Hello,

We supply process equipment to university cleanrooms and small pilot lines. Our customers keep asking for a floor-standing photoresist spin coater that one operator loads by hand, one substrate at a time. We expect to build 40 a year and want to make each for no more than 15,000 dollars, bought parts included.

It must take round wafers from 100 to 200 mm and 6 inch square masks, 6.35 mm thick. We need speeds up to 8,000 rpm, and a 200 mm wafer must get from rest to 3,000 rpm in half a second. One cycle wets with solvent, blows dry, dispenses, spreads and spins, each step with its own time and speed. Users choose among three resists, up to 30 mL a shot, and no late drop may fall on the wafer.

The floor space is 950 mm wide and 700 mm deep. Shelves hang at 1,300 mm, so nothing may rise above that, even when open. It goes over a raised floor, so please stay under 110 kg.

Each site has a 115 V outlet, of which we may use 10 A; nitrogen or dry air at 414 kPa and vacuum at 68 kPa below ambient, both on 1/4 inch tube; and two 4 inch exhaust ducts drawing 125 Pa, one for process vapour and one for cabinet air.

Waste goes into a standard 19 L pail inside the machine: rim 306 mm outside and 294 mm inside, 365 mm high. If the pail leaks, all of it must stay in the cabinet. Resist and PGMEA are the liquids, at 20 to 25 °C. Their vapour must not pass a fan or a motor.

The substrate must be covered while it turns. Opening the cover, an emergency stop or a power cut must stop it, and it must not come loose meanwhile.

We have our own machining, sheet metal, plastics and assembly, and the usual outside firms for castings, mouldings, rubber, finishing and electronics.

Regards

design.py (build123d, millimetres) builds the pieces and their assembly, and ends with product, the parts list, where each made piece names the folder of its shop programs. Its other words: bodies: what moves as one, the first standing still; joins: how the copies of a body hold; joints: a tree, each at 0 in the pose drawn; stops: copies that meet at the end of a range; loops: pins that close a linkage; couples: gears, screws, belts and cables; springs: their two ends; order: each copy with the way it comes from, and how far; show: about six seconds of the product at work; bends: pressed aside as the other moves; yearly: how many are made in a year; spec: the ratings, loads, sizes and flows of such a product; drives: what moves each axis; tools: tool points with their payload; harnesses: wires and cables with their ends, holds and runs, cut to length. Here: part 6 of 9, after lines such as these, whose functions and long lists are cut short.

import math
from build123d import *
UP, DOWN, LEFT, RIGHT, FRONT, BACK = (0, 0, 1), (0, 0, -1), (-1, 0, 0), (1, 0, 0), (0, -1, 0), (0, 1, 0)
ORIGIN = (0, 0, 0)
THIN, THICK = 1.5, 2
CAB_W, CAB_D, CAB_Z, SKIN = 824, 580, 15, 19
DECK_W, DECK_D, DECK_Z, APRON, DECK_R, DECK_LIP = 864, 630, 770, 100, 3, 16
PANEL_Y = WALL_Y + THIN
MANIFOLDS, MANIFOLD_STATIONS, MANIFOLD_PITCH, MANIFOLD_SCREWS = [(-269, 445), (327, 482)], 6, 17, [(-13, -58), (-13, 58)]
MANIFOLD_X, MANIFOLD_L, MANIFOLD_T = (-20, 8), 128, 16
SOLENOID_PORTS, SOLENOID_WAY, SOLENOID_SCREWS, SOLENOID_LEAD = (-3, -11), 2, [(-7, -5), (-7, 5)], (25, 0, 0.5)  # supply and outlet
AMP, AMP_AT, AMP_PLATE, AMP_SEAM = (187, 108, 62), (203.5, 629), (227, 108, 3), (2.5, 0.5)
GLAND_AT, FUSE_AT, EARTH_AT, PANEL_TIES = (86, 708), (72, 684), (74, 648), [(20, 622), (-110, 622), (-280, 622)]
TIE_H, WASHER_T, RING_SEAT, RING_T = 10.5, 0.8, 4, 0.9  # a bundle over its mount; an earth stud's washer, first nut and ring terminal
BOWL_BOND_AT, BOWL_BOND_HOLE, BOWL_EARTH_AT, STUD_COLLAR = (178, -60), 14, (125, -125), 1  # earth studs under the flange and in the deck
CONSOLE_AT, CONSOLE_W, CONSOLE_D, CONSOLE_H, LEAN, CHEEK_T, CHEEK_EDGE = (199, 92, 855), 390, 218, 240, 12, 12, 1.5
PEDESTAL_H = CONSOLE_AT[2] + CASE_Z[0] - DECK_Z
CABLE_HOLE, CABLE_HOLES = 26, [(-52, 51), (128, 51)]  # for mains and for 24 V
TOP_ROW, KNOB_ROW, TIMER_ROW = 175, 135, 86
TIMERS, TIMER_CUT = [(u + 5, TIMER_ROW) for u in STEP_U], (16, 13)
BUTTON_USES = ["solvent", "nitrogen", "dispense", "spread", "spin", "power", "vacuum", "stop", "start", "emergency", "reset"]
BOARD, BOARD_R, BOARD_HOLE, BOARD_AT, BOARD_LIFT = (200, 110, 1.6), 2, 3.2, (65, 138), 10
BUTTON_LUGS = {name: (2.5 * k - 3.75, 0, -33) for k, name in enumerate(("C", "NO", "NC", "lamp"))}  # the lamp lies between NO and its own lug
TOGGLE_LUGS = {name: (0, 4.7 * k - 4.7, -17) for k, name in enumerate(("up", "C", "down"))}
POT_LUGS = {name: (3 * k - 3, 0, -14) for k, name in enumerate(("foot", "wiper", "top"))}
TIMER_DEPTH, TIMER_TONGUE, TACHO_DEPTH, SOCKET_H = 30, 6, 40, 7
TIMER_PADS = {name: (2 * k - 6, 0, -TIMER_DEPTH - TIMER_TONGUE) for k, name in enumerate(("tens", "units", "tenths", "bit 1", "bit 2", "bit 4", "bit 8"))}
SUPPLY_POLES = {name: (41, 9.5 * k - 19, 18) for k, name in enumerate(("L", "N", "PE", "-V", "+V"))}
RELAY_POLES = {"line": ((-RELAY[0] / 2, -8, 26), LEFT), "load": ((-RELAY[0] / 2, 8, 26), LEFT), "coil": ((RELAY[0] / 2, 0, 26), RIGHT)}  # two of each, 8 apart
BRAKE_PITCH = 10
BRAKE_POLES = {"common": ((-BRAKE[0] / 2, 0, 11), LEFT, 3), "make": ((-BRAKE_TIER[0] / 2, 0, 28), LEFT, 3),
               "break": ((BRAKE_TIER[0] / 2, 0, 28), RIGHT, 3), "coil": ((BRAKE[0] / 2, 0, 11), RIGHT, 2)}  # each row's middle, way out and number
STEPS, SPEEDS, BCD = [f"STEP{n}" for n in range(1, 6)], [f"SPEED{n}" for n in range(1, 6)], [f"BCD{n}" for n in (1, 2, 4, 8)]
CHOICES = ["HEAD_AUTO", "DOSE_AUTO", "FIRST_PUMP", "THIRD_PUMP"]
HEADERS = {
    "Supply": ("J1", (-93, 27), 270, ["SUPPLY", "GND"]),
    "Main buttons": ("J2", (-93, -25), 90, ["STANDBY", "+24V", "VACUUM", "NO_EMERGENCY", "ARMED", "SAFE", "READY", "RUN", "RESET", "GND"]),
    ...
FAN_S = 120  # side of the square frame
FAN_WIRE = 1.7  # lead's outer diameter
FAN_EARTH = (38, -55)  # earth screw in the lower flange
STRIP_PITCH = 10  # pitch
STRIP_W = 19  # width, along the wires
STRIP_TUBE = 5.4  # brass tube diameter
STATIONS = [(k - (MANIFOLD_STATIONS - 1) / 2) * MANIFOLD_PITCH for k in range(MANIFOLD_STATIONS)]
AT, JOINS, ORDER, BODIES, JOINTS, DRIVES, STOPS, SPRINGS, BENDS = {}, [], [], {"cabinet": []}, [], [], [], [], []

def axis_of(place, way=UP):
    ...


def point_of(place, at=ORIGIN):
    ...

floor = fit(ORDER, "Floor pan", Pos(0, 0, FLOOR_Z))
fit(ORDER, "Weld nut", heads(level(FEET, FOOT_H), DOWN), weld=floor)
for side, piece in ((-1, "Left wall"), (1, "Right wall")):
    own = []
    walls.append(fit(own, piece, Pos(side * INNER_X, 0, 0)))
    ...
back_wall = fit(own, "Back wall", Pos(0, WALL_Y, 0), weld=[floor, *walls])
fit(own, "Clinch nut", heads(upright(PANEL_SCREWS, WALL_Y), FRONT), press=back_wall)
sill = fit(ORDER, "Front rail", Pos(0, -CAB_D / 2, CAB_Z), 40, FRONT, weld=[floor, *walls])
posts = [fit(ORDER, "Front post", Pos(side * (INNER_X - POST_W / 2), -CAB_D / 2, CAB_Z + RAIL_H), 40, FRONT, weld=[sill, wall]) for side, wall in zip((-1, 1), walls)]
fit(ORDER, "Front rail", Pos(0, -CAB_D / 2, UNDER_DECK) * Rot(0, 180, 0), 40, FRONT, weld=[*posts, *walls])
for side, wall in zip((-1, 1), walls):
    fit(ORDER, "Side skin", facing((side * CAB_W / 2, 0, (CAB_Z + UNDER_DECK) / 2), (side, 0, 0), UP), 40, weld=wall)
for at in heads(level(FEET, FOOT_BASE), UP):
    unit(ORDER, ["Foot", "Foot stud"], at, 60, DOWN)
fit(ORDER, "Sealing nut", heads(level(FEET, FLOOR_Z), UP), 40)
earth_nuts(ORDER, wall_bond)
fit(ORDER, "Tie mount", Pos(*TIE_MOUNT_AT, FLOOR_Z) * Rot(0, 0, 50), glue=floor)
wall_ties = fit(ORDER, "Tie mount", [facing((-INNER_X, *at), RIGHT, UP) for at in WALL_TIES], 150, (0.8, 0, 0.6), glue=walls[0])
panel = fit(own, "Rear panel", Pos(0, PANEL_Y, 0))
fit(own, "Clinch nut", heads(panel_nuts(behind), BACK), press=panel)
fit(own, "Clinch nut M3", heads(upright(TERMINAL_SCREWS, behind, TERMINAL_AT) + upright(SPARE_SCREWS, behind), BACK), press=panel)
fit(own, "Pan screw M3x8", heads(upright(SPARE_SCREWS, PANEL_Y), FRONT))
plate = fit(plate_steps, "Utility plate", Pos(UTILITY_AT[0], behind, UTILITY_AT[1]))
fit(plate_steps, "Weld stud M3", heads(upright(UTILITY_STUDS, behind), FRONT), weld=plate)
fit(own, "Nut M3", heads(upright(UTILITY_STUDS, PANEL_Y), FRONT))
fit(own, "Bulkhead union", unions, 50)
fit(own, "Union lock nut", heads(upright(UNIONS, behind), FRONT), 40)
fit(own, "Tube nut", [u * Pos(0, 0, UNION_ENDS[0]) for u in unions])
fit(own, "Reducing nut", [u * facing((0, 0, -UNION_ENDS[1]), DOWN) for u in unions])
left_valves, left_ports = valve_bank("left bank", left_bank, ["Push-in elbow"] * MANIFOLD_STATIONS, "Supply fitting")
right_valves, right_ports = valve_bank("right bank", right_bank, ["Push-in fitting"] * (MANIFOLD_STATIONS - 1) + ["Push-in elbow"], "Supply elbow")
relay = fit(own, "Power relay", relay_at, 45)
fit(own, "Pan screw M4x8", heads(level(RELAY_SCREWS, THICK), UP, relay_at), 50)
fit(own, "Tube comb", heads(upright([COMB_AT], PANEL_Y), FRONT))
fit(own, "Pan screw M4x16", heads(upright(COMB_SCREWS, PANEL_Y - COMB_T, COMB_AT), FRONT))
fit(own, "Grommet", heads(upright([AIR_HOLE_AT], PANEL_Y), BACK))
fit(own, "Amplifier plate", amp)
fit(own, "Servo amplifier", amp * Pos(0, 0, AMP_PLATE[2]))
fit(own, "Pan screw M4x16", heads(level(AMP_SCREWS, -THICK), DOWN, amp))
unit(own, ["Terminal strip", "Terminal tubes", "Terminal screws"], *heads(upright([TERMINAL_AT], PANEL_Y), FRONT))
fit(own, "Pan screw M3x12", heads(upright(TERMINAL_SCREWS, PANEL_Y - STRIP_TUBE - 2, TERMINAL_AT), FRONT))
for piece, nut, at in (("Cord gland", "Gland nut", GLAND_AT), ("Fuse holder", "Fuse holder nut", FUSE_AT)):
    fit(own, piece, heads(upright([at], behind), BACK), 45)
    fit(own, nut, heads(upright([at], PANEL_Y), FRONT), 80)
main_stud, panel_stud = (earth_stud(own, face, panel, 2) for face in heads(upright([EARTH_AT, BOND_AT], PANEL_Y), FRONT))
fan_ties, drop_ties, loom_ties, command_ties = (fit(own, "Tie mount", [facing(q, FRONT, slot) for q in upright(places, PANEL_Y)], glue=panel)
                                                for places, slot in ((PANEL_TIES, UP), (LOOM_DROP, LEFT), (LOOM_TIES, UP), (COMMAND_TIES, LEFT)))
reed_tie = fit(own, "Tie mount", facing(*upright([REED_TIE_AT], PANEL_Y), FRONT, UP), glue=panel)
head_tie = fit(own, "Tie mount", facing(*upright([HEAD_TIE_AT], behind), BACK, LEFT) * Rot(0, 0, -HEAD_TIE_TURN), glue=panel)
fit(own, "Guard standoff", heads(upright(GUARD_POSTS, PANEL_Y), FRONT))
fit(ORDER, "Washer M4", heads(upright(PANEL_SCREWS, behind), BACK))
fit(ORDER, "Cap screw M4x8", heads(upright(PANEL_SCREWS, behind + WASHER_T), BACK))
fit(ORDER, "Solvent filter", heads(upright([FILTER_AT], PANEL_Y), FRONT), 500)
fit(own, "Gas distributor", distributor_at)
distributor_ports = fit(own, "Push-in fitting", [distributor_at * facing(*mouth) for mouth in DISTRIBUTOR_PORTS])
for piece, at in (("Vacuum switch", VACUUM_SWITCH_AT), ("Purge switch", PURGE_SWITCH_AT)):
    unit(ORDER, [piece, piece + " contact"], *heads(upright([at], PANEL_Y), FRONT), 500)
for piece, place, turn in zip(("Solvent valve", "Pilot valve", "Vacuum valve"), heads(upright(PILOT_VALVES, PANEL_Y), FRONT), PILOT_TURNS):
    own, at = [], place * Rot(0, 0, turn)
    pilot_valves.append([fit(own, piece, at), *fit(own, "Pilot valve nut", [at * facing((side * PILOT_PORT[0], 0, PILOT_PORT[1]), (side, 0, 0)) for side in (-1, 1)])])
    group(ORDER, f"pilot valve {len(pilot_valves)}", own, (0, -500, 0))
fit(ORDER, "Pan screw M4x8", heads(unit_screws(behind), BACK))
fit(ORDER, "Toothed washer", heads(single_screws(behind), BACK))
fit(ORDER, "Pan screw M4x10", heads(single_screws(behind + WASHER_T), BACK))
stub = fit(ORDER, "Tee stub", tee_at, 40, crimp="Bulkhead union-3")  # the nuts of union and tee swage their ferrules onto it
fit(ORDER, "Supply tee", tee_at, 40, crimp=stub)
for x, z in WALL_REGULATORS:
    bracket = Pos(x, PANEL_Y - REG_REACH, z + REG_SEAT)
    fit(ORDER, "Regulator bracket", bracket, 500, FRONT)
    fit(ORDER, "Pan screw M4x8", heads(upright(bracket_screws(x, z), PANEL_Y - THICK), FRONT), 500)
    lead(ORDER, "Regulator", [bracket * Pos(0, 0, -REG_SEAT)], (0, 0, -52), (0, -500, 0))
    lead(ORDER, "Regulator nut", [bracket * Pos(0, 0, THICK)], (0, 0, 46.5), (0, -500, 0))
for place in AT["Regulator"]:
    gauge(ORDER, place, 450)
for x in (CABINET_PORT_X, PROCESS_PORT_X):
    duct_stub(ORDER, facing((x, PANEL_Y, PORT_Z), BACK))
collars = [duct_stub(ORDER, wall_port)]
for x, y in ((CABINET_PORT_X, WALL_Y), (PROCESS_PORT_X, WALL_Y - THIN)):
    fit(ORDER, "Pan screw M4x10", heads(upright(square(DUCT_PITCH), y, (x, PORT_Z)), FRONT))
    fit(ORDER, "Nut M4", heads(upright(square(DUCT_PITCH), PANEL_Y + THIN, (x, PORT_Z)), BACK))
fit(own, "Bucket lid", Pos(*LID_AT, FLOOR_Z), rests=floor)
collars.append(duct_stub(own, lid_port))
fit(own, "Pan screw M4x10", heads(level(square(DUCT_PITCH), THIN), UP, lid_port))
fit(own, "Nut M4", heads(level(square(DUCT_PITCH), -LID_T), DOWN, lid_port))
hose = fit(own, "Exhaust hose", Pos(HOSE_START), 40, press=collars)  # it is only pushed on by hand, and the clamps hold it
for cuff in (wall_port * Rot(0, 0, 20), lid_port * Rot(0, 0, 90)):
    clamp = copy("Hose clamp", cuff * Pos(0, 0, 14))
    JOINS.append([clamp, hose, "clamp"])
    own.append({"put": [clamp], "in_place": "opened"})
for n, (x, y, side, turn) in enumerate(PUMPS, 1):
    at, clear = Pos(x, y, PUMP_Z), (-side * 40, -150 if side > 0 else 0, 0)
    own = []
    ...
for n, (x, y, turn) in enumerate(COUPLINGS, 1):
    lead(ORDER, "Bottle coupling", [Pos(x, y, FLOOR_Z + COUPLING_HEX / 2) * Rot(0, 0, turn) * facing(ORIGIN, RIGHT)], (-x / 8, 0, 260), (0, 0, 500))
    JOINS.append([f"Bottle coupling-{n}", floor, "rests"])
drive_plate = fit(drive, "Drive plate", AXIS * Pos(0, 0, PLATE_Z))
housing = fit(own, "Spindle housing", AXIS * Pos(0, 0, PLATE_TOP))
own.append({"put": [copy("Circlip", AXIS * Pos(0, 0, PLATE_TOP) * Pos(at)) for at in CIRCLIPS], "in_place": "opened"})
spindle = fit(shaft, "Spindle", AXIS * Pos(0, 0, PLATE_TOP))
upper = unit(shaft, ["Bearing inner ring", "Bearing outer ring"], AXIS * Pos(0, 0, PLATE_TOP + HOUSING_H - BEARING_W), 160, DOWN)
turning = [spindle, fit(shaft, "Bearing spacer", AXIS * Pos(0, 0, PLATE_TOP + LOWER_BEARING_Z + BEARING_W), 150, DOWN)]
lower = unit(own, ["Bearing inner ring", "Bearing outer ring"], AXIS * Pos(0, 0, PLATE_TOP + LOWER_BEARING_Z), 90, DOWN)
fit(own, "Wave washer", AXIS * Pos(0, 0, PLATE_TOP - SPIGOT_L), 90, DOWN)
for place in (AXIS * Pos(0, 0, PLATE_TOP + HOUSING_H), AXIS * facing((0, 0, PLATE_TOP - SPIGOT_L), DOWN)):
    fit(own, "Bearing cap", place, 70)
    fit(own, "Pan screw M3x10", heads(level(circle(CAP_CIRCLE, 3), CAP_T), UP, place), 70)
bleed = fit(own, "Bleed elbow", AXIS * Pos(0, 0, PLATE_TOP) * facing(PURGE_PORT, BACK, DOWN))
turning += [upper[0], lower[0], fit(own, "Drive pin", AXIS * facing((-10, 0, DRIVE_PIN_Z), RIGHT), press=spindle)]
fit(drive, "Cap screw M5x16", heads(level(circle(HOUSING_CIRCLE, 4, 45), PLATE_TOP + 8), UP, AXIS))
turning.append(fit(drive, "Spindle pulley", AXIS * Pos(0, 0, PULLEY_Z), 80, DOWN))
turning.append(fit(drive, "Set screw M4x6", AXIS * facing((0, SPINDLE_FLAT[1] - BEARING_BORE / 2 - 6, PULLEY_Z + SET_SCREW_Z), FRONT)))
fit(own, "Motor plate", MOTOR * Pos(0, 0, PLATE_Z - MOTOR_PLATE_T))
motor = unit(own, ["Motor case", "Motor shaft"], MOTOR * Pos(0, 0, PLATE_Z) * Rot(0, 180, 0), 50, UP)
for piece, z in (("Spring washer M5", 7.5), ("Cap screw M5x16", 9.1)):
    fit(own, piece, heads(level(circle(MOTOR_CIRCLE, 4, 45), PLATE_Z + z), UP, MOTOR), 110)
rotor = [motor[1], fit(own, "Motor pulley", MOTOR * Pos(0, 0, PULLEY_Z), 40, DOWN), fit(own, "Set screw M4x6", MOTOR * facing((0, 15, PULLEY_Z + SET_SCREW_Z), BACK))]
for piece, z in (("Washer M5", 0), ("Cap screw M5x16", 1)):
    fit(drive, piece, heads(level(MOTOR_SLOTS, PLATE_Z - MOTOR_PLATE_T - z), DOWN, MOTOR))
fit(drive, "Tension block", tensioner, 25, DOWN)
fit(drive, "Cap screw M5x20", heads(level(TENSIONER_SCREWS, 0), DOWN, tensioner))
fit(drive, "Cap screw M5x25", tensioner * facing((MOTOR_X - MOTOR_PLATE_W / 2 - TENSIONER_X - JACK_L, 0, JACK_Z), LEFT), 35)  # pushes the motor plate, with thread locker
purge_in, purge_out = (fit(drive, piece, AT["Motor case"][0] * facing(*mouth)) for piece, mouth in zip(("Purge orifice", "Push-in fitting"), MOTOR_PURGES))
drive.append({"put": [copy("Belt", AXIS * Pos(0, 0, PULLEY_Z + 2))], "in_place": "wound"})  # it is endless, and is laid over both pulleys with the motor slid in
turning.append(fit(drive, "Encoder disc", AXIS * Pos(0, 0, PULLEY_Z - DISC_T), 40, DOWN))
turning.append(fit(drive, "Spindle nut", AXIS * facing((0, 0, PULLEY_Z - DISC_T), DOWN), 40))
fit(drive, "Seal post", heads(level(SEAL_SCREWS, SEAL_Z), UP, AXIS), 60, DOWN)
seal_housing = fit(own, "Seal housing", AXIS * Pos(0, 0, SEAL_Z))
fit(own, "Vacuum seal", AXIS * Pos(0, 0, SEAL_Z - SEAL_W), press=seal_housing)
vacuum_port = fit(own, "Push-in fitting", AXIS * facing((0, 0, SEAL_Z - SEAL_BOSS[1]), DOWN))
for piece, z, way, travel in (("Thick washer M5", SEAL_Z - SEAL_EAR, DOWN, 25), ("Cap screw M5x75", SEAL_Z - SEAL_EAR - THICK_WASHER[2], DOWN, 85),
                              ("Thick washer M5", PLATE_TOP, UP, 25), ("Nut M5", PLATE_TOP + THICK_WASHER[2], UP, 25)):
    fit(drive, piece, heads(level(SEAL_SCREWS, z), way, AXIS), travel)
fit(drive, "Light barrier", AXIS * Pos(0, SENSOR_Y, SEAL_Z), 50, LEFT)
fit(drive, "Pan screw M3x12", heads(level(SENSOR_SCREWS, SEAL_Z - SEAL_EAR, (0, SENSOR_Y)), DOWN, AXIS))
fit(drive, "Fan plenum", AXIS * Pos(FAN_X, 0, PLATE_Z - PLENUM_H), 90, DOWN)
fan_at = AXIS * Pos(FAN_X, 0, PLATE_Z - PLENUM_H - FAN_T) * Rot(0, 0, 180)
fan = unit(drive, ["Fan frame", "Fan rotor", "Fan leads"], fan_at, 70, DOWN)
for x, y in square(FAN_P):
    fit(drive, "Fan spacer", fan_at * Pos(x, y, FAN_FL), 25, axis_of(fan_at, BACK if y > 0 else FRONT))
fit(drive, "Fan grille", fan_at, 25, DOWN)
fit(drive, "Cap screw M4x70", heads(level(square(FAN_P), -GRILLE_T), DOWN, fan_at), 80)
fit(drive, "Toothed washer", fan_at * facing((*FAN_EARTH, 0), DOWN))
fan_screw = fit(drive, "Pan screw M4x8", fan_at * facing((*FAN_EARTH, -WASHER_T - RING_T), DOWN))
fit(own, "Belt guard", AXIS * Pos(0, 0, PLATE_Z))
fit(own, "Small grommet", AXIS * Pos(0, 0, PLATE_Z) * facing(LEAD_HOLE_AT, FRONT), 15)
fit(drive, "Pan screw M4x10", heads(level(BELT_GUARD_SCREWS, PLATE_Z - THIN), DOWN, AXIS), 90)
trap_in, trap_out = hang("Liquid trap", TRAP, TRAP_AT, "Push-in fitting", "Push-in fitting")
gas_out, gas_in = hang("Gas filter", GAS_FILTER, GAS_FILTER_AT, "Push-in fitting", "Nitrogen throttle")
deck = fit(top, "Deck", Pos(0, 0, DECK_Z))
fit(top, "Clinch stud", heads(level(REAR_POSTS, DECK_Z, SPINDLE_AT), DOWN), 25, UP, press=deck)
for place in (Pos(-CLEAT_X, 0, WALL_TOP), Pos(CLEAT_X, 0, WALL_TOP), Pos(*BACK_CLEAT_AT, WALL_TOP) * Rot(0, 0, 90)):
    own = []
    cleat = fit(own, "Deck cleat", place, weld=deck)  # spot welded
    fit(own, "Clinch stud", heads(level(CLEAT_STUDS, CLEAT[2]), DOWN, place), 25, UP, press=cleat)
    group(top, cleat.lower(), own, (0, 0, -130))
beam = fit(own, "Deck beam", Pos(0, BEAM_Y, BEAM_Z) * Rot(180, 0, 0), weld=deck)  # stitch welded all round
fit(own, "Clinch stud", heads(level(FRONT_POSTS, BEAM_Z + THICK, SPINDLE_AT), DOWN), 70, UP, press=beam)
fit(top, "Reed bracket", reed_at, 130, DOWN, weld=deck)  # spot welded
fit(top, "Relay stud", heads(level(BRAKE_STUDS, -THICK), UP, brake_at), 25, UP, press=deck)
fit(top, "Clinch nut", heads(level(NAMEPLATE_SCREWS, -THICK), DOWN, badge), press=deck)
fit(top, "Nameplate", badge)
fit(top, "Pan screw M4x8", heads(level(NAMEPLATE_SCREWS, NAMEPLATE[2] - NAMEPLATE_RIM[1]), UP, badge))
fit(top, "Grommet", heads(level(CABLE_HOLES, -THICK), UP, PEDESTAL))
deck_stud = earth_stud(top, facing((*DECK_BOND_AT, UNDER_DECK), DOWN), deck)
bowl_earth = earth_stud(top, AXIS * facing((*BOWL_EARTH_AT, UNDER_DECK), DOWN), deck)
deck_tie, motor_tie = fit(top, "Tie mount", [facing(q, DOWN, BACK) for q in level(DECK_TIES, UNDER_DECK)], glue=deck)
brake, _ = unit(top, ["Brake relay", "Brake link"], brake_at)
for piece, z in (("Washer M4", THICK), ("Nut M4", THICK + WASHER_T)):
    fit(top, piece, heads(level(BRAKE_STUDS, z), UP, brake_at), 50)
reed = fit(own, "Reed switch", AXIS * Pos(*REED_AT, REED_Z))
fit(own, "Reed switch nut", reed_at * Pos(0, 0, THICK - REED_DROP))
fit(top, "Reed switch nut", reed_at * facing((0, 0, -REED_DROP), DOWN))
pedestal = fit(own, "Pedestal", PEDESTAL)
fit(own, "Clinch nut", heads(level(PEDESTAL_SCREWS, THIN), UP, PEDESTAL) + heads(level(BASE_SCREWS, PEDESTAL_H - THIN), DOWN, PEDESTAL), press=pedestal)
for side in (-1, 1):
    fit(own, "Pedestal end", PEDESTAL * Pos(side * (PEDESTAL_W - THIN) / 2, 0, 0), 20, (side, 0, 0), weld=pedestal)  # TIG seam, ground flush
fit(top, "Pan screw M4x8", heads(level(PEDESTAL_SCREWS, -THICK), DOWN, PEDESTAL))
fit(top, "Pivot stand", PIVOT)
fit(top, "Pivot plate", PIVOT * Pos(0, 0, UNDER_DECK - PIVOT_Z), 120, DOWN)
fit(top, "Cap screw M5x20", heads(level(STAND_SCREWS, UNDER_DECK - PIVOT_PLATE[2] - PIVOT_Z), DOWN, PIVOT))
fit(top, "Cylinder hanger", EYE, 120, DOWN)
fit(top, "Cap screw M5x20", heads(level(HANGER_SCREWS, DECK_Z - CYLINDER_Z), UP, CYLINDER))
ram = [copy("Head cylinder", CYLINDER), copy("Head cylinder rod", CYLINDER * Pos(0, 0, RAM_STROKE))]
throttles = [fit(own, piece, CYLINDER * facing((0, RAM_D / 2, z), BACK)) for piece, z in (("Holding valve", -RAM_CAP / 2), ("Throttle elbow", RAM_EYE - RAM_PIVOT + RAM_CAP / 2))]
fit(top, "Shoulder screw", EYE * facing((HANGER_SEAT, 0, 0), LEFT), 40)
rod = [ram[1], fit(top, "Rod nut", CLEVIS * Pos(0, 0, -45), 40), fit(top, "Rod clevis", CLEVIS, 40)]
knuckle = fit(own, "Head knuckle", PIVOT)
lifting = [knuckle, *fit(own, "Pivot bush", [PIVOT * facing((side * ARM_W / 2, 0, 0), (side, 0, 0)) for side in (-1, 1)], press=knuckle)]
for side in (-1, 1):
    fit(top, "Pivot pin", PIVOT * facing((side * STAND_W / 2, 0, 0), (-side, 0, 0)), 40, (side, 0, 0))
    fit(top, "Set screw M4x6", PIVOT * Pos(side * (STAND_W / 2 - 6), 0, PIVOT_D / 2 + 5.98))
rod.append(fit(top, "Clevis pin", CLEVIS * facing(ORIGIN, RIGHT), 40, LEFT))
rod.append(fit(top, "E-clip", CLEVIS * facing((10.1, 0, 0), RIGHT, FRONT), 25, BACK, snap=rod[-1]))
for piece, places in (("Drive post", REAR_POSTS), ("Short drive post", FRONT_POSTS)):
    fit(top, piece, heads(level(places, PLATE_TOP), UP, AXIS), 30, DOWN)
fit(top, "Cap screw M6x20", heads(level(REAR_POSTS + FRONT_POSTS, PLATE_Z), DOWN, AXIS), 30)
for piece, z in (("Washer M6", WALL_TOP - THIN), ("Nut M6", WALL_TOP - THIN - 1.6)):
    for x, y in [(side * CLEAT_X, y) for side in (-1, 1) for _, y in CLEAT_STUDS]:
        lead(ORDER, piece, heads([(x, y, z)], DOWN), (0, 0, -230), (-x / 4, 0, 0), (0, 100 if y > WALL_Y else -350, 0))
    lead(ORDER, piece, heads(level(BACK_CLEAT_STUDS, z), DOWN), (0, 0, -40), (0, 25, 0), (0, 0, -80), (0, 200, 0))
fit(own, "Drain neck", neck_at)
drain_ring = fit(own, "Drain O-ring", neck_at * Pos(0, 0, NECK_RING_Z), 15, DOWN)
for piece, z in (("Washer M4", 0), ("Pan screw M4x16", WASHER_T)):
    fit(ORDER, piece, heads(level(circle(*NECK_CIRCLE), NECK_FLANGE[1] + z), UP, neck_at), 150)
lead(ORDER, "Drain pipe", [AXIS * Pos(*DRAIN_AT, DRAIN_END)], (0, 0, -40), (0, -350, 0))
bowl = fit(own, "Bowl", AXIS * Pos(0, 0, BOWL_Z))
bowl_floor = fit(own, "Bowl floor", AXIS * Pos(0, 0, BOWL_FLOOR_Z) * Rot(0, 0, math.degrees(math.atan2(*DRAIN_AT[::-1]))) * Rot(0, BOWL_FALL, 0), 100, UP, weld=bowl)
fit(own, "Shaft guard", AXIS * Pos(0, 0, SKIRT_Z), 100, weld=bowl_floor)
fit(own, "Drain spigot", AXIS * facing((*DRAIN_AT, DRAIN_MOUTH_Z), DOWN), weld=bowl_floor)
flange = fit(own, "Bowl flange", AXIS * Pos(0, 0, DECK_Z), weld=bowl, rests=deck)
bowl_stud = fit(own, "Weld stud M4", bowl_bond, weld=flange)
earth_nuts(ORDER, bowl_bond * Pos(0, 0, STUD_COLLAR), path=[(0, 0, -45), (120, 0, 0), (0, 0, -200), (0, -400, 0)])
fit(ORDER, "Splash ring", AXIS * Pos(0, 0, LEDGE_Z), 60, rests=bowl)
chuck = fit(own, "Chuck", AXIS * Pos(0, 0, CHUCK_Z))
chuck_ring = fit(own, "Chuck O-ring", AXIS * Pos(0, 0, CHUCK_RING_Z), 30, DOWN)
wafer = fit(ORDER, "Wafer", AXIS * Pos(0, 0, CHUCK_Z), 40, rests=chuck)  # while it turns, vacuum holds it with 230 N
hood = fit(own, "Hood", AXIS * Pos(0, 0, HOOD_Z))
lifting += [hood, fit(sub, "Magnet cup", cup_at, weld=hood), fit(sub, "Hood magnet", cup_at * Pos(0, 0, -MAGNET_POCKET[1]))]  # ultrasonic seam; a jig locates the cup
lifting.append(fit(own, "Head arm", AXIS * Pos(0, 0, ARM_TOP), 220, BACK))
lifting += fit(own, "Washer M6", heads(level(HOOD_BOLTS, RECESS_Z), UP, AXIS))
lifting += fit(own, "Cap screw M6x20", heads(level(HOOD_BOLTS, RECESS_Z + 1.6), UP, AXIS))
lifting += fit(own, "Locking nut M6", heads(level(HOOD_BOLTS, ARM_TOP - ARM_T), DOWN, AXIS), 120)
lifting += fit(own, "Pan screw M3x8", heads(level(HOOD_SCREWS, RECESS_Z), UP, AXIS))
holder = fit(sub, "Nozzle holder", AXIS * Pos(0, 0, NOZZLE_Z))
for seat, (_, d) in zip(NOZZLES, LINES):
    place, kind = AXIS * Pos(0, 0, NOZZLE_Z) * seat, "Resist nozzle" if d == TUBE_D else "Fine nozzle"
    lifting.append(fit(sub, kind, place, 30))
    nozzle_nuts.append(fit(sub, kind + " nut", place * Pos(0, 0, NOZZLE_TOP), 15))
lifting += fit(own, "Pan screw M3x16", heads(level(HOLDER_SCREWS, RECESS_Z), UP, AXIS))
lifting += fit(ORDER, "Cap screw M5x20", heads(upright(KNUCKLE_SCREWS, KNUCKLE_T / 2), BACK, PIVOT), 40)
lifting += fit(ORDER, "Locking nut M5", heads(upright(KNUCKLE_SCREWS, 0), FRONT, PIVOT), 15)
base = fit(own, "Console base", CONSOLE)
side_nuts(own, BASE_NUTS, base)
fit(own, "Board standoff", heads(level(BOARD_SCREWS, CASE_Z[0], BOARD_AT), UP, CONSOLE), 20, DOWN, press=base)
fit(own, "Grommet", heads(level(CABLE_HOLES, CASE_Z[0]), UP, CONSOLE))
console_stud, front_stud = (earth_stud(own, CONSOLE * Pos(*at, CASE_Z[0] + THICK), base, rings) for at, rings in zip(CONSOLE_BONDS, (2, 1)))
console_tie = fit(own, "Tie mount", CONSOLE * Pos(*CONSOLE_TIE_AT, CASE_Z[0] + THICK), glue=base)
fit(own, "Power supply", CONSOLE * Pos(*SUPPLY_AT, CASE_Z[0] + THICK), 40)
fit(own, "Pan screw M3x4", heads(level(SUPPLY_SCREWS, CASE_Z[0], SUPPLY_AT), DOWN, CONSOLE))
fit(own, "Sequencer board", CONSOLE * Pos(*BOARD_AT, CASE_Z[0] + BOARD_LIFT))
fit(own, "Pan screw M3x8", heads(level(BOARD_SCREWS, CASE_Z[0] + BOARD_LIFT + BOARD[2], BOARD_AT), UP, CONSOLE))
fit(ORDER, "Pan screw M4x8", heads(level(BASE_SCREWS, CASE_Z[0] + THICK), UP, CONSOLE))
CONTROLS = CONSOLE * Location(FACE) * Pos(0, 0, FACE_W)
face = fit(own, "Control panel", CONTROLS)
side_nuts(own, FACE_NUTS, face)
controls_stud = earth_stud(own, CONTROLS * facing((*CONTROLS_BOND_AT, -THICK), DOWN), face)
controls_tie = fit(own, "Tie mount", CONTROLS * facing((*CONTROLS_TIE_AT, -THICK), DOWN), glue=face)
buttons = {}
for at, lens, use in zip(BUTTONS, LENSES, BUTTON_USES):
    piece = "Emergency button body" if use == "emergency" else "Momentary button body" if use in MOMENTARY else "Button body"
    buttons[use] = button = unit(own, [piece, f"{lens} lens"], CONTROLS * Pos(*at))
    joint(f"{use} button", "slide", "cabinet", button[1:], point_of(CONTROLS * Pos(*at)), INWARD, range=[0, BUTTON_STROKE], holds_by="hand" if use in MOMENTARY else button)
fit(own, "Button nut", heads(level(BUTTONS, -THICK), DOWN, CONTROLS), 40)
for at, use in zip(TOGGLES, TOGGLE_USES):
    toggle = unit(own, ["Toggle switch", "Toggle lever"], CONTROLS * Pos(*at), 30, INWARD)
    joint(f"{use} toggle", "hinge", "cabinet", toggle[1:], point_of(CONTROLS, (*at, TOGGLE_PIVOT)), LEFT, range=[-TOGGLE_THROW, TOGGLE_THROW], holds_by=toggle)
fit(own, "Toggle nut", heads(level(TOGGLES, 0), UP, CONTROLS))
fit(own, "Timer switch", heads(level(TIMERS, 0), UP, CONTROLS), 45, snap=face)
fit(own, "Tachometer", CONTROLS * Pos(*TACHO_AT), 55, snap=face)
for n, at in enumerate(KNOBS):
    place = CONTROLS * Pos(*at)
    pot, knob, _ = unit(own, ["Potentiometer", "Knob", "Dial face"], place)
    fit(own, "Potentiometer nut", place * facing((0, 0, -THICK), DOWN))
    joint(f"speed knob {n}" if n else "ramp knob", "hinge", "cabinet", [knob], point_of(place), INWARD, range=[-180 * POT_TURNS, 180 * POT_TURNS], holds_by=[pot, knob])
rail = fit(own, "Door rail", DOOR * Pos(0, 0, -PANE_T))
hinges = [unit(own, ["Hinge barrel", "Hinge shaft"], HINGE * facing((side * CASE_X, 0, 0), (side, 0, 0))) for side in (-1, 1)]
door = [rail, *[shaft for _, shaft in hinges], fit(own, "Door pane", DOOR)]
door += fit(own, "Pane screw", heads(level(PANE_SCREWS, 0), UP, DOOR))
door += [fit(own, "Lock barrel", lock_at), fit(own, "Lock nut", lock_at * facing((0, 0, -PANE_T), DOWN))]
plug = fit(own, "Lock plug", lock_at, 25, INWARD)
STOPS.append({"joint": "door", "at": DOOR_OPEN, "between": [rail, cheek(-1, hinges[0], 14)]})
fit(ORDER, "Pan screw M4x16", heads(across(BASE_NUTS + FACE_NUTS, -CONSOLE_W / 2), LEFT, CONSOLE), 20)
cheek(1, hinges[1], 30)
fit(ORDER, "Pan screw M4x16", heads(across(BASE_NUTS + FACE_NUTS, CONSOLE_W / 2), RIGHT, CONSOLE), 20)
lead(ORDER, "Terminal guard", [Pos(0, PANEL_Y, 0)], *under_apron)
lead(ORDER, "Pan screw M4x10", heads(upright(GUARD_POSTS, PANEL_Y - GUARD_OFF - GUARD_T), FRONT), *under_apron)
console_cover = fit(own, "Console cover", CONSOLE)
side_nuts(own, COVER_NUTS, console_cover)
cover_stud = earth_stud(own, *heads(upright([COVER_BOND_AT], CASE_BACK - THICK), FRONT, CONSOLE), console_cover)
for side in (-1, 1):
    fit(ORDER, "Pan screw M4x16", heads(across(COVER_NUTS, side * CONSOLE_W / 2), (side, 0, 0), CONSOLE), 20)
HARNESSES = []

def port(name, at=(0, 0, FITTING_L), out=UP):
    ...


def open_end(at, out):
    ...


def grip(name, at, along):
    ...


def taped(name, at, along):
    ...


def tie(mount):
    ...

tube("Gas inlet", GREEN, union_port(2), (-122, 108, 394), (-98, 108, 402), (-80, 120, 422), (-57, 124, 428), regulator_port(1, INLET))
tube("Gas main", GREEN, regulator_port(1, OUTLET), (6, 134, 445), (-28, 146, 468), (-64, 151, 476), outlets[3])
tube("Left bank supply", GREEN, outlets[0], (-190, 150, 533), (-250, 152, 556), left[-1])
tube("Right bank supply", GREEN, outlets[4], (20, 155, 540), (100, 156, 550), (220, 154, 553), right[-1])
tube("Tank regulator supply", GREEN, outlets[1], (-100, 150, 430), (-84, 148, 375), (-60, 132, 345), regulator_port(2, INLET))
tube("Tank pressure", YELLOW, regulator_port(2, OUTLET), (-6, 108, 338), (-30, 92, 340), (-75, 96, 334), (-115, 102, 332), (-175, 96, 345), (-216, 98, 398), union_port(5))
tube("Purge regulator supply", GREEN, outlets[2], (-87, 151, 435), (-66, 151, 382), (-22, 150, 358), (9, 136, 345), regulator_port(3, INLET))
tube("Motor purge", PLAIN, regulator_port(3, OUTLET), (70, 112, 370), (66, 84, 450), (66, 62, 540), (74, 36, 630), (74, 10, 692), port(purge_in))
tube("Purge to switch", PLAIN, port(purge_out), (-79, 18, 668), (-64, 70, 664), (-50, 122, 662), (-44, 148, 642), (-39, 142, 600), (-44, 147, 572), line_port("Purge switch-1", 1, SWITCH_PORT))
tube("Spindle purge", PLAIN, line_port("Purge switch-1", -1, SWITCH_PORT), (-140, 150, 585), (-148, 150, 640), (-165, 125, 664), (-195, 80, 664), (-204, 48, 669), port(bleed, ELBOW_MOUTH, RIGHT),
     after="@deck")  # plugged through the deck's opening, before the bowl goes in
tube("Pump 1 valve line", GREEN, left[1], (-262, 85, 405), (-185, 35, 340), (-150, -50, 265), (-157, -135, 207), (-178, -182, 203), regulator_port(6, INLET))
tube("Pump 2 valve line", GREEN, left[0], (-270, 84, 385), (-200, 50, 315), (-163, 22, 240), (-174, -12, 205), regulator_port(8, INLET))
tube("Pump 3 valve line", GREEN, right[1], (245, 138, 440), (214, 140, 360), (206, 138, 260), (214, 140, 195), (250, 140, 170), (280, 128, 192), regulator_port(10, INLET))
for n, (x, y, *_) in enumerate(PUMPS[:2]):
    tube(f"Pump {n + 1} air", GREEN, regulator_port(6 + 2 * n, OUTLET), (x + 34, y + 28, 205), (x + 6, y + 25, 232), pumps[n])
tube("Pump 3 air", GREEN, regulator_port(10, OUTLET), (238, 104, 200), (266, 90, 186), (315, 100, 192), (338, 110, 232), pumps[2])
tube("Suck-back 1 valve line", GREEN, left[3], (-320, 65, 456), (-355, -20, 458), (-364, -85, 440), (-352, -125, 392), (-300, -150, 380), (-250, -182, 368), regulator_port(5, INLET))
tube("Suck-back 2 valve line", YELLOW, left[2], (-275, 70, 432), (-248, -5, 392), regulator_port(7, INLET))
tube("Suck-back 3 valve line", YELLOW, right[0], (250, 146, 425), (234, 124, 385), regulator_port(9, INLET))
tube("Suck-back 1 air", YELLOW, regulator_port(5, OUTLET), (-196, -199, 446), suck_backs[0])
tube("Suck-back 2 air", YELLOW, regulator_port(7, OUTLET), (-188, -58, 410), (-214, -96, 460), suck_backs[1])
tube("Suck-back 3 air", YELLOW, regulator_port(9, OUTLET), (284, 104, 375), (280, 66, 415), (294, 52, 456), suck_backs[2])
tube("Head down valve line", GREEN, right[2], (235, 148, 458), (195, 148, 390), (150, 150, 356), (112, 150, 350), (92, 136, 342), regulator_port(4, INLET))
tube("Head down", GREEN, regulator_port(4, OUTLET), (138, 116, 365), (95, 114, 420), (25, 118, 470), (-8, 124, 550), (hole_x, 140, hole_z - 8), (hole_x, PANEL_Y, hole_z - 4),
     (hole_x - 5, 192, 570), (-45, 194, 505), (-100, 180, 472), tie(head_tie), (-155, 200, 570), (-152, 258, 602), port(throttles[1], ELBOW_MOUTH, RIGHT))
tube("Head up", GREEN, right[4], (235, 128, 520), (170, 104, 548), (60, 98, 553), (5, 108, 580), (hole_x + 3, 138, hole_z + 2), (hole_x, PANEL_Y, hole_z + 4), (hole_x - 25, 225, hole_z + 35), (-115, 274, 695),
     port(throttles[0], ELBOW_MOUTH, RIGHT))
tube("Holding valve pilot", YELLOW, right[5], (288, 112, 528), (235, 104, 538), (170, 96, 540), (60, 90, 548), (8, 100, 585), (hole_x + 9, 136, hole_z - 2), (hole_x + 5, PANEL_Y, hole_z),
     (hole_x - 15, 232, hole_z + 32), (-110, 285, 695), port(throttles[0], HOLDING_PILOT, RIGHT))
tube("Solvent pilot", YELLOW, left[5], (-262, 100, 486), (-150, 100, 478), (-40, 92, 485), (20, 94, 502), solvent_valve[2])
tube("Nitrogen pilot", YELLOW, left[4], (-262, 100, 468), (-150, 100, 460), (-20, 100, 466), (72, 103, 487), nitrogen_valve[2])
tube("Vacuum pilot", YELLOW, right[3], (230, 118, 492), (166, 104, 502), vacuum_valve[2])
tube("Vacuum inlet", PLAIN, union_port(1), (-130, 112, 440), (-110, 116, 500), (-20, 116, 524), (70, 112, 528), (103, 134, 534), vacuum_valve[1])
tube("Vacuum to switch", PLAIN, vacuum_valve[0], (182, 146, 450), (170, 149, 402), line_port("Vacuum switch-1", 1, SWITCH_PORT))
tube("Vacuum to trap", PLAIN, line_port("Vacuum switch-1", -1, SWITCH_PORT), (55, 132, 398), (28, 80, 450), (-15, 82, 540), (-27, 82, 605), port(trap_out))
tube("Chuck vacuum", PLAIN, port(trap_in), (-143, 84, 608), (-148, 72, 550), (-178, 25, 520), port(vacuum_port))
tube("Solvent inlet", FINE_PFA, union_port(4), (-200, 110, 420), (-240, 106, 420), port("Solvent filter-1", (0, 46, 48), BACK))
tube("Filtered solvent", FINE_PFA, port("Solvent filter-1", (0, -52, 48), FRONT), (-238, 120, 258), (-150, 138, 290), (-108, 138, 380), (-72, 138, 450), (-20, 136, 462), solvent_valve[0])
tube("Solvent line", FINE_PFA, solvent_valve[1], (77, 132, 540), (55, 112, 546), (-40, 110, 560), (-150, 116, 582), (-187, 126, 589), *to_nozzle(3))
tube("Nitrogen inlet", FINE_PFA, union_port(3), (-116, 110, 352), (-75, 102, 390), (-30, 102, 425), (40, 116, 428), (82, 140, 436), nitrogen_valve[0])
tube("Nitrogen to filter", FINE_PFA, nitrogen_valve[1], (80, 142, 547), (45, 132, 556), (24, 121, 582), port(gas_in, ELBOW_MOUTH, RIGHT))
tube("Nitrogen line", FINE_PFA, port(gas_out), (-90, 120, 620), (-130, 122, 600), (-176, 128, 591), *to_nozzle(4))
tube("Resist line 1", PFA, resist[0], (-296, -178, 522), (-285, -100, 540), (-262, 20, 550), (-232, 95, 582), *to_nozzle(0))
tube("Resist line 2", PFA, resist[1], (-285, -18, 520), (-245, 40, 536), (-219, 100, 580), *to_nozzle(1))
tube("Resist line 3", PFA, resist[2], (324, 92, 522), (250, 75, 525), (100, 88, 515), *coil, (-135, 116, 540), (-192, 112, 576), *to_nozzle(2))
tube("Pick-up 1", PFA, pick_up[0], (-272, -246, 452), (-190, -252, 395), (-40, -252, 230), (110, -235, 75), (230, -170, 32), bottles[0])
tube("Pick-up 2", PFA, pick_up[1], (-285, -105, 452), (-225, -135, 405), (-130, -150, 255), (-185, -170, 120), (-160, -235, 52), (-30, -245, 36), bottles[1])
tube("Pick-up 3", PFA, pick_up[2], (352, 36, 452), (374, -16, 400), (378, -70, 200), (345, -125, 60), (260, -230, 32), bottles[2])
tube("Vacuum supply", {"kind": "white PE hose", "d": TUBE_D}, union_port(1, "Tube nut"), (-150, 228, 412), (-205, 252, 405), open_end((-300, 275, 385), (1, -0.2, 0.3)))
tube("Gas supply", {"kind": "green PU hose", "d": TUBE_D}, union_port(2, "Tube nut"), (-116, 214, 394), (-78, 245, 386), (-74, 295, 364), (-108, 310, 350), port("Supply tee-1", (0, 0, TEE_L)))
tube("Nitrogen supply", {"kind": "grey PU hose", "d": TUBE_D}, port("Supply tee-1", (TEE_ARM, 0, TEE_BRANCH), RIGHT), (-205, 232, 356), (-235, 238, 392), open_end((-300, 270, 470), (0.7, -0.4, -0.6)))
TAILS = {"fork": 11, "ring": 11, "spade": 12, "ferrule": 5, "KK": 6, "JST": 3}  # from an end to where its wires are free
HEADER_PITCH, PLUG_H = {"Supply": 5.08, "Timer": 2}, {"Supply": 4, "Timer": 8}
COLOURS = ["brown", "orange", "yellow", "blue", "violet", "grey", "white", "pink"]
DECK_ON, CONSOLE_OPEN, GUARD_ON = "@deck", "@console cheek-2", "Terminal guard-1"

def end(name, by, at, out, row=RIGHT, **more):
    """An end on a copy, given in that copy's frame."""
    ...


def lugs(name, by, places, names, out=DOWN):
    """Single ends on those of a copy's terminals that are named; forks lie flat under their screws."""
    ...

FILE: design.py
def ring(name, face, axis, out, height=RING_SEAT):
    return {"on": name, "by": "ring M4", "at": list(Vector(face) + Vector(axis) * height), "out": list(out), "row": list(axis)}


def stud_ring(name, out, under=0, sheet=THICK):
    """On an earth stud, with so many other rings under it."""
    face = port(name, (0, 0, sheet))
    return ring(name, face["at"], face["out"], out, RING_SEAT + under * RING_T)


def strip_end(side):
    """Ferrules on the first three poles of the terminal strip: live, neutral, earth."""
    return end("Terminal strip-1", "ferrule", (-1.5 * STRIP_PITCH, side * STRIP_W / 2, 1.2 + STRIP_TUBE / 2), (0, side, 0), pitch=STRIP_PITCH)


def relay_end(poles):
    return end(relay, "ferrule", *RELAY_POLES[poles], BACK, pitch=8)


def brake_end(row):
    return end(brake, "ferrule", *BRAKE_POLES[row][:2], BACK, pitch=BRAKE_PITCH)


def bank_leads(side, bank, valves):
    """Ends, forks and routes of the coils' leads, which are laced together under the coils, up to the splice of their returns."""
    along = axis_of(bank, BACK)
    stops = {f"{side} splice": grip("splice", point_of(bank, (17, MANIFOLD_L / 2 + 8, 7)), along)}
    for n, (valve, y) in enumerate(zip(valves, STATIONS), 1):
        stops[f"{side} coil {n}"] = end(valve, "lead", SOLENOID_LEAD, DOWN)
        if n > 1:
            stops[f"{side} fork {n}"] = fork(point_of(bank, (17, y + 13, 7)), along)
    forks = range(2, MANIFOLD_STATIONS + 1)
    return stops, [("ties", f"{side} coil 1", *[f"{side} fork {n}" for n in forks], f"{side} splice"), *[(None, f"{side} coil {n}", f"{side} fork {n}") for n in forks]]


def header(name, out=UP, **more):
    ref, first, turn, nets = HEADERS[name]
    kind = name.split()[0]
    top = AT["Sequencer board"][0] * Pos(*first, BOARD[2] + PLUG_H.get(kind, 17)) * Rot(0, 0, turn)
    return {"board": "Sequencer board-1", "ref": ref, "at": point_of(top, (HEADER_PITCH.get(kind, 2.54) * (len(nets) - 1) / 2, 0, 0)), "out": list(out), **more}


def pin(name, net):
    return f"{name}.{HEADERS[name][3].index(net) + 1}"


def fork(at, along):
    return {"at": list(at), "along": [round(c, 3) for c in Vector(along).normalized()]}


def free_length(a, points, b, dressed):
    """The length between two ends or holds: of a smooth curve, or from point to point if the wire is bent by hand."""
    first, last = (Vector(stop["at"]) + Vector(stop.get("out", ORIGIN)) * TAILS.get(stop.get("by", "tie").split()[0], 0) for stop in (a, b))
    way = [first, *map(Vector, points), last]
    if dressed:
        return round(0.97 * sum((q - p).length for p, q in zip(way, way[1:])))
    leave, arrive = (Vector(stop["out"]) if "out" in stop else Vector(stop["along"]) * math.copysign(1, onward.dot(Vector(stop["along"])))
                     for stop, onward in ((a, way[1] - first), (b, way[-2] - last)))
    return round(1.01 * Edge.make_spline(way, [leave, -arrive], scale=False).length)


def loom(name, stops, routes, wires=(), cables=(), **more):
    """stops: ends and holds by name; a route is its cover, "dressed" or None, and then names of stops and points."""
    runs = []
    for cover, start, *others in routes:
        via, points = [start], []
        for stop in others:
            if isinstance(stop, str):
                via += [free_length(stops[via[-1]], points, stops[stop], cover == "dressed"), *points, stop]
            points = [] if isinstance(stop, str) else [*points, list(stop)]
        runs.append({"via": via, **({"dressed": True} if cover == "dressed" else {"cover": cover})} if cover else via)
    ends = {label: stop for label, stop in stops.items() if "out" in stop or stop.get("by") in ("strip", "splice")}
    HARNESSES.append({"name": name, "ends": ends, "holds": {label: stop for label, stop in stops.items() if label not in ends},
                      "runs": runs, "wires": list(wires), "cables": list(cables), **more})


def chain(net, size, amps, *pins):
    """Wires from pin to pin; a size that names no colour takes that of the net."""
    nets = [other for *_, some in HEADERS.values() for other in some]
    colour = "" if " " in size else " " + ({"GND": "black", "+24V": "red"}.get(net) or COLOURS[nets.index(net) % len(COLOURS)])
    return [[net, a, b, size + colour, amps] for a, b in zip(pins, pins[1:])]


def bond(name, a, *way, to, **more):
    loom(name, {"a": a, "b": to}, [(None, "a", *way, "b")], chain("PE", "AWG16 green-yellow", 0, "a.1", "b.1"), **more)


def behind_panel(u, v, depth):
    return point_of(CONTROLS, (u, v, -depth))


def panel_loom(name, controls, v, depth, way, size, amps):
    """A laced trunk behind a row of controls, and on through the points of way to its header.

    controls: for each its copy, its lugs, and the nets on these.
    """
    stops, columns, pins = {name: header(name)}, {}, {net: [pin(name, net)] for net in HEADERS[name][3]}
    for label, (control, places, nets) in controls.items():
        stops[label] = lugs(control, "solder", places, list(nets))
        columns.setdefault(port(control, ORIGIN)["at"][0] - CONSOLE_AT[0], []).append(label)
    trunk, routes = [], []
    for n, u in enumerate(sorted(columns)):
        if not trunk and len(columns[u]) == 1:
            trunk = [*columns[u]]
            continue
        trunk.append(f"fork {n}")
        stops[trunk[-1]] = fork(behind_panel(u + 15, v, depth), RIGHT)
        routes += [(None, label, trunk[-1]) for label in columns[u]]
    for label in [label for u in sorted(columns, reverse=True) for label in columns[u]]:
        for lug, net in controls[label][2].items():
            pins.setdefault(net, []).append(f"{label}.{lug}")
    wires = [wire for net, ends in pins.items() for wire in chain(net, size if net in HEADERS[name][3] else size + " white", amps, *ends)]
    loom(name, stops, [*routes, ("ties", *trunk, *way, name)], wires, after=CONSOLE_OPEN)


def push_button(use, **nets):
    return {use: (buttons[use][0], BUTTON_LUGS, nets)}


# Mains and earth
(gland_x, gland_z), amplifier = GLAND_AT, "Servo amplifier-1"
mains_hole, loom_hole = ([(CONSOLE_AT[0] + x, CONSOLE_AT[1] + y, z) for z in (DECK_Z, DECK_Z + PEDESTAL_H / 2, DECK_Z + PEDESTAL_H)] for x, y in CABLE_HOLES)
loom("Mains",  # the cord runs on past its open end to a moulded NEMA 5-15 plug
     {"supply": open_end((-398, -305, 5), (-1, 0.4, 0.7)), "low": taped("Side skin-1", (-CAB_W / 2 - 4.3, -180, 340), (0, 0.6, 0.8)),
      "high": taped("Side skin-1", (-CAB_W / 2 - 4.3, 270, 535), BACK), "gland": grip("Cord gland-1", (gland_x, PANEL_Y + 15.5, gland_z), FRONT),
      "jacket": grip("strip", (gland_x, 148, gland_z), FRONT), "fork": fork((gland_x, 132, gland_z), FRONT), "strip": strip_end(1),
      "fuse": end("Fuse holder-1", "solder", (0, 0, -32), DOWN), "fused": end("Fuse holder-1", "solder", (5, 0, -24), RIGHT, BACK),
      "earth": stud_ring(main_stud, DOWN), "link": stud_ring(main_stud, (0.6, 0, -0.8), 1),
      "console tie": tie(console_tie), "console fork": fork((149, 204, 876), BACK), "power supply": lugs("Power supply-1", "fork", SUPPLY_POLES, ["L", "N", "PE"], RIGHT),
      "console": stud_ring(console_stud, FRONT)},
     [(None, "supply", (-442, -285, 70), (-446, -250, 190), "low", "high", (-382, 326, 545), (-290, 330, 560), (-120, 308, 590), (60, 250, 685), "gland", "jacket"),
      (None, "jacket", "fork"), ("dressed", "fork", (79, 114, 696), "fuse"), (None, "fork", (94, 118, 698), (92, 134, 685), "fused"),
      ("dressed", "fork", (74, 108, 712), (66, 102, 680), (68, 110, 630), (73, 138, 610), "earth"), ("dressed", "fork", (92, 106, 706), (100, 104, 680), (102, 114, 635), (96, 142, 620), "link"),
      (None, "fork", (102, 120, 735), (116, 142, 748), "strip"),
      ("sleeve", "strip", (130, 150, 748), *mains_hole, "console tie", "console fork"), (None, "console fork", (153, 222, 880), "power supply"), (None, "console fork", "console")],
     [*chain("L", "AWG16 black", 8, "jacket.1", "fuse.1"), *chain("L1", "AWG16 black", 8, "fused.1", "strip.1"), *chain("N", "AWG16 white", 8, "jacket.2", "strip.2"),
      *chain("PE", "AWG16 green-yellow", 0, "jacket.3", "earth.1"), *chain("PE", "AWG16 green-yellow", 0, "link.1", "strip.3"),
      *chain("L1", "AWG18 black", 0.9, "strip.1", "power supply.L"), *chain("N", "AWG18 white", 0.9, "strip.2", "power supply.N"),
      *chain("PE", "AWG18 green-yellow", 0, "strip.3", "console.1", "power supply.PE")],
     [{"kind": "3x1.5 black mains cable", "d": 8.3, "from": "supply", "to": "jacket", "cores": [["L", "1", "1", "black", 8], ["N", "2", "2", "white", 8], ["PE", "3", "3", "green-yellow", 0]]}],
     after=CONSOLE_OPEN)
loom("Mains loads",
     {"strip": strip_end(-1), "line": relay_end("line"), "load": relay_end("load"), "fork": fork((92, 146, 672), (-0.6, 0, -0.8)),
      "amplifier": end(amplifier, "ferrule", (-AMP[0] / 2 - 4, 20, 28), LEFT, UP, pitch=7),
      **{f"tie {n}": tie(mount) for n, mount in enumerate(fan_ties, 1)}, "fan fork": fork((-320, 106, 592), (0, -1, -0.6)),
      "fan": end("Fan leads-1", "lead", (0, -FAN_S / 2 - 12, FAN_WIRE / 2), FRONT), "fan earth": ring(fan_screw, point_of(fan_at, (*FAN_EARTH, 0)), DOWN, BACK, WASHER_T)},
     [(None, "strip", "fork"), ("sleeve", "strip", (134, 146, 690), (165, 137, 702), "line"), ("sleeve", "load", (160, 132, 718), (116, 131, 700), "fork"),
      (None, "fork", "amplifier"), ("conduit 6", "fork", (84, 140, 650), (72, 147, 629), (57, 150, 622), "tie 1", "tie 2", "tie 3", (-310, 138, 615), "fan fork"), (None, "fan fork", "fan"), (None, "fan fork", "fan earth")],
     [*chain("L1", "AWG18 black", 5.25, "strip.1", "line.1"), *chain("N", "AWG18 white", 5.25, "strip.2", "line.2"),
      *chain("L2", "AWG18 black", 5, "load.1", "amplifier.1"), *chain("N2", "AWG18 white", 5, "load.2", "amplifier.2"),
      *chain("L2", "AWG18 black", 0.25, "load.1", "fan.1"), *chain("N2", "AWG18 white", 0.25, "load.2", "fan.2"),
      *chain("PE", "AWG18 green-yellow", 0, "amplifier.3", "strip.3", "fan earth.1")],
     after=DECK_ON)
bond("Deck earth", stud_ring(panel_stud, UP), (300, 146, 732), (294, 124, 755), to=stud_ring(deck_stud, RIGHT))
bond("Bowl earth", stud_ring(bowl_stud, FRONT, sheet=STUD_COLLAR), (-34, -112, 758), to=stud_ring(bowl_earth, RIGHT))
bond("Cabinet earth", stud_ring(panel_stud, RIGHT, 1), (324, 140, 694), (342, 112, 694), (374, 96, 694), to=stud_ring(wall_stud, BACK, sheet=THIN))
bond("Control panel earth", stud_ring(front_stud, RIGHT), (229, 152, 878), to=stud_ring(controls_stud, LEFT), after=CONSOLE_OPEN)
bond("Cover earth", stud_ring(console_stud, BACK, 1), (146, 285, 885), (100, 288, 915), (48, 288, 960), (66, 290, 1012), (110, 296, 990), to=stud_ring(cover_stud, LEFT), after=CONSOLE_OPEN)

PHASES = [("1", "U", "brown"), ("2", "V", "black"), ("3", "W", "grey")]
loom("Motor power",  # the jacket is opened at the brake relay; the phases are cut there, and the earth core runs through
     {"amplifier": end(amplifier, "ferrule", (-70, -AMP[1] / 2 - 4.5, 29), LEFT, UP, pitch=3.5), "motor": end("Motor case-1", "lead", (0, 38, -55), BACK),
      "amplifier jacket": grip("strip", (194, 105, 742), RIGHT), "make fork": fork((210, 104, 742), RIGHT), "make": brake_end("make"),
      "motor jacket": grip("strip", (192, 66, 757), (0.8, 0.6, 0)), "common fork": fork((205, 76, 757), (0.8, 0.6, 0)), "common": brake_end("common"), "deck tie": tie(motor_tie)},
     [(None, "amplifier", (92, 115, 585), (92, 100, 640), (98, 97, 705), (120, 100, 737), (155, 105, 742), "amplifier jacket"), (None, "amplifier jacket", "make fork"), (None, "make fork", "make"),
      (None, "make fork", (222, 94, 749), "common fork"), (None, "common fork", "common"), (None, "motor jacket", "common fork"),
      (None, "motor jacket", "deck tie", (72, 46, 748), (40, 72, 722), (10, 80, 701), "motor")],
     [*[wire for n, net, colour in PHASES for wire in chain(net, f"0.75 mm2 {colour}", 4.1, f"amplifier jacket.{n}", f"make.{n}") + chain(f"{net}2", f"0.75 mm2 {colour}", 4.1, f"common.{n}", f"motor jacket.{n}")],
      *chain("PE", "0.75 mm2 green-yellow", 0, "amplifier jacket.4", "motor jacket.4")],
     [{"kind": "4x0.75 black cable", "d": 6.5, "from": side, "to": f"{side} jacket", "cores": [*[[net + mark, n, n, colour, 4.1] for n, net, colour in PHASES], ["PE", "4", "4", "green-yellow", 0]]}
      for side, mark in (("amplifier", ""), ("motor", "2"))],
     after=DECK_ON)
loom("Amplifier signals",
     {"sequencer": header("Amplifier", fitted_in_place=True), "upper tie": tie(command_ties[0]), "lower tie": tie(command_ties[1]),
      "signals": end(amplifier, "KK 16", (17.5, -AMP[1] / 2 - 3, 22), FRONT, LEFT), "encoder": end(amplifier, "KK 5", (-15.5, -AMP[1] / 2 - 3, 22), FRONT, LEFT),
      "fork": fork((204, 72, 580), UP), "deck tie": tie(deck_tie), "motor": end("Motor case-1", "lead", (0, 38, -75), BACK)},
     [(None, "sequencer", (329, 252, 928), (326, 200, 928), (323, 160, 905), *[(x - 5, y + 3, z) for x, y, z in loom_hole[::-1]], "upper tie", "lower tie",
       (305, 140, 578), (275, 136, 548), (243, 136, 532), "signals"),
      (None, "signals", (213, 104, 528), "fork"), (None, "encoder", (195, 104, 528), "fork"), ("ties", "fork", (200, 72, 690), (165, 73, 748), "deck tie", (50, 80, 750), (4, 78, 724), "motor")],
     cables=[{"kind": "4x0.14 screened black cable", "d": 4.4, "from": "sequencer", "to": "signals",
              "cores": [["GND", "1", "2", "white", 0.02], ["GND", "2", "4", "red", 0.02], ["COMMAND", "3", "5", "green", 0.02], ["ENABLE", "4", "9", "black", 0.02]]},
             {"kind": "5x0.14 screened black cable", "d": 4.7, "from": "signals", "to": "motor",
              "cores": [["+6V", "10", "5", "blue", 0.03], ["HALL_0V", "11", "6", "green", 0.03], ["HALL_A", "12", "7", "grey", 0.01], ["HALL_B", "13", "8", "orange", 0.01], ["HALL_C", "14", "9", "yellow", 0.01]]},
             {"kind": "4x0.14 screened black cable", "d": 4.4, "from": "encoder", "to": "motor",
              "cores": [["ENCODER_5V", "1", "1", "red", 0.15], ["A", "2", "2", "white", 0.02], ["B", "4", "3", "green", 0.02], ["ENCODER_0V", "5", "4", "black", 0.15]]}],
     after=GUARD_ON)

# Console
loom("24 V supply", {"power supply": lugs("Power supply-1", "fork", SUPPLY_POLES, ["-V", "+V"], RIGHT), "Supply": header("Supply", LEFT)}, [(None, "power supply", "Supply")],
     chain("SUPPLY", "AWG20 red", 1.1, "power supply.+V", pin("Supply", "SUPPLY")) + chain("GND", "AWG20", 1.1, "power supply.-V", pin("Supply", "GND")), after=CONSOLE_OPEN)
panel_loom("Main buttons",
           {**push_button("power", C="STANDBY", NO="+24V", lamp="GND"), **push_button("vacuum", C="+24V", NO="VACUUM", lamp="GND"), **push_button("stop", C="ARMED", NC="SAFE"),
            **push_button("start", C="READY", NO="RUN", lamp="GND"), **push_button("emergency", C="+24V", NC="NO_EMERGENCY"), **push_button("reset", C="NO_EMERGENCY", NO="RESET")},
           80, 50, [(166, 208, 914)], "AWG22", 1.1)
panel_loom("Top row",
           {"head": ("Toggle switch-1", TOGGLE_LUGS, {"up": CHOICES[0], "C": "TOGGLES"}), "dose": ("Toggle switch-2", TOGGLE_LUGS, {"up": CHOICES[1], "C": "TOGGLES"}),
            "pump": ("Toggle switch-3", TOGGLE_LUGS, {"up": CHOICES[2], "C": "TOGGLES", "down": CHOICES[3]}),
            **{use: push_button(use, C="+24V", NO=net, lamp="GND")[use] for use, net in zip(BUTTON_USES, STEPS)}},
           TOP_ROW, 50, [(369, 228, 985), (360, 252, 930)], "AWG26", 0.1)
panel_loom("Knobs",
           {"ramp": ("Potentiometer-1", POT_LUGS, {"foot": "RAMP_FOOT", "wiper": "RAMP", "top": "RAMP_TOP"}),
            **{f"speed {n}": (f"Potentiometer-{n + 1}", POT_LUGS, {"foot": "GND", "wiper": net, "top": "+10V"}) for n, net in enumerate(SPEEDS, 1)}},
           KNOB_ROW - 16, 24, [(370, 194, 948), (361, 214, 915)], "AWG26", 0.01)
loom("Tachometer", {"display": end("Tachometer-1", "JST XH 3", (0, 0, -TACHO_DEPTH - SOCKET_H), DOWN), "Tachometer": header("Tachometer")},
     [("twisted", "display", (105, 228, 958), (158, 238, 925), "Tachometer")],
     [wire for n, net in enumerate(HEADERS["Tachometer"][3], 1) for wire in chain(net, "AWG24", 0.05, f"Tachometer.{n}", f"display.{n}")], after=CONSOLE_OPEN)
for n in range(1, len(TIMERS) + 1):
    name = f"Timer {n}"
    loom(name, {"switch": lugs(f"Timer switch-{n}", "solder", TIMER_PADS, list(TIMER_PADS)), name: header(name, keyed="its wires reach only the header behind its own switch")},
         [("bonded", "switch", behind_panel(TIMERS[n - 1][0], TIMER_ROW - 12, 58), name)],
         [wire for pad, net in zip(TIMER_PADS, HEADERS[name][3]) for wire in chain(net, "AWG26", 0.01, pin(name, net), f"switch.{pad}")], after=CONSOLE_OPEN)

# Valves and sensors
inline, barrier_nets = {"by": "JST SM 3", "at": [-188, 108, 536], "row": list(RIGHT)}, HEADERS["Sensors"][3][:3]
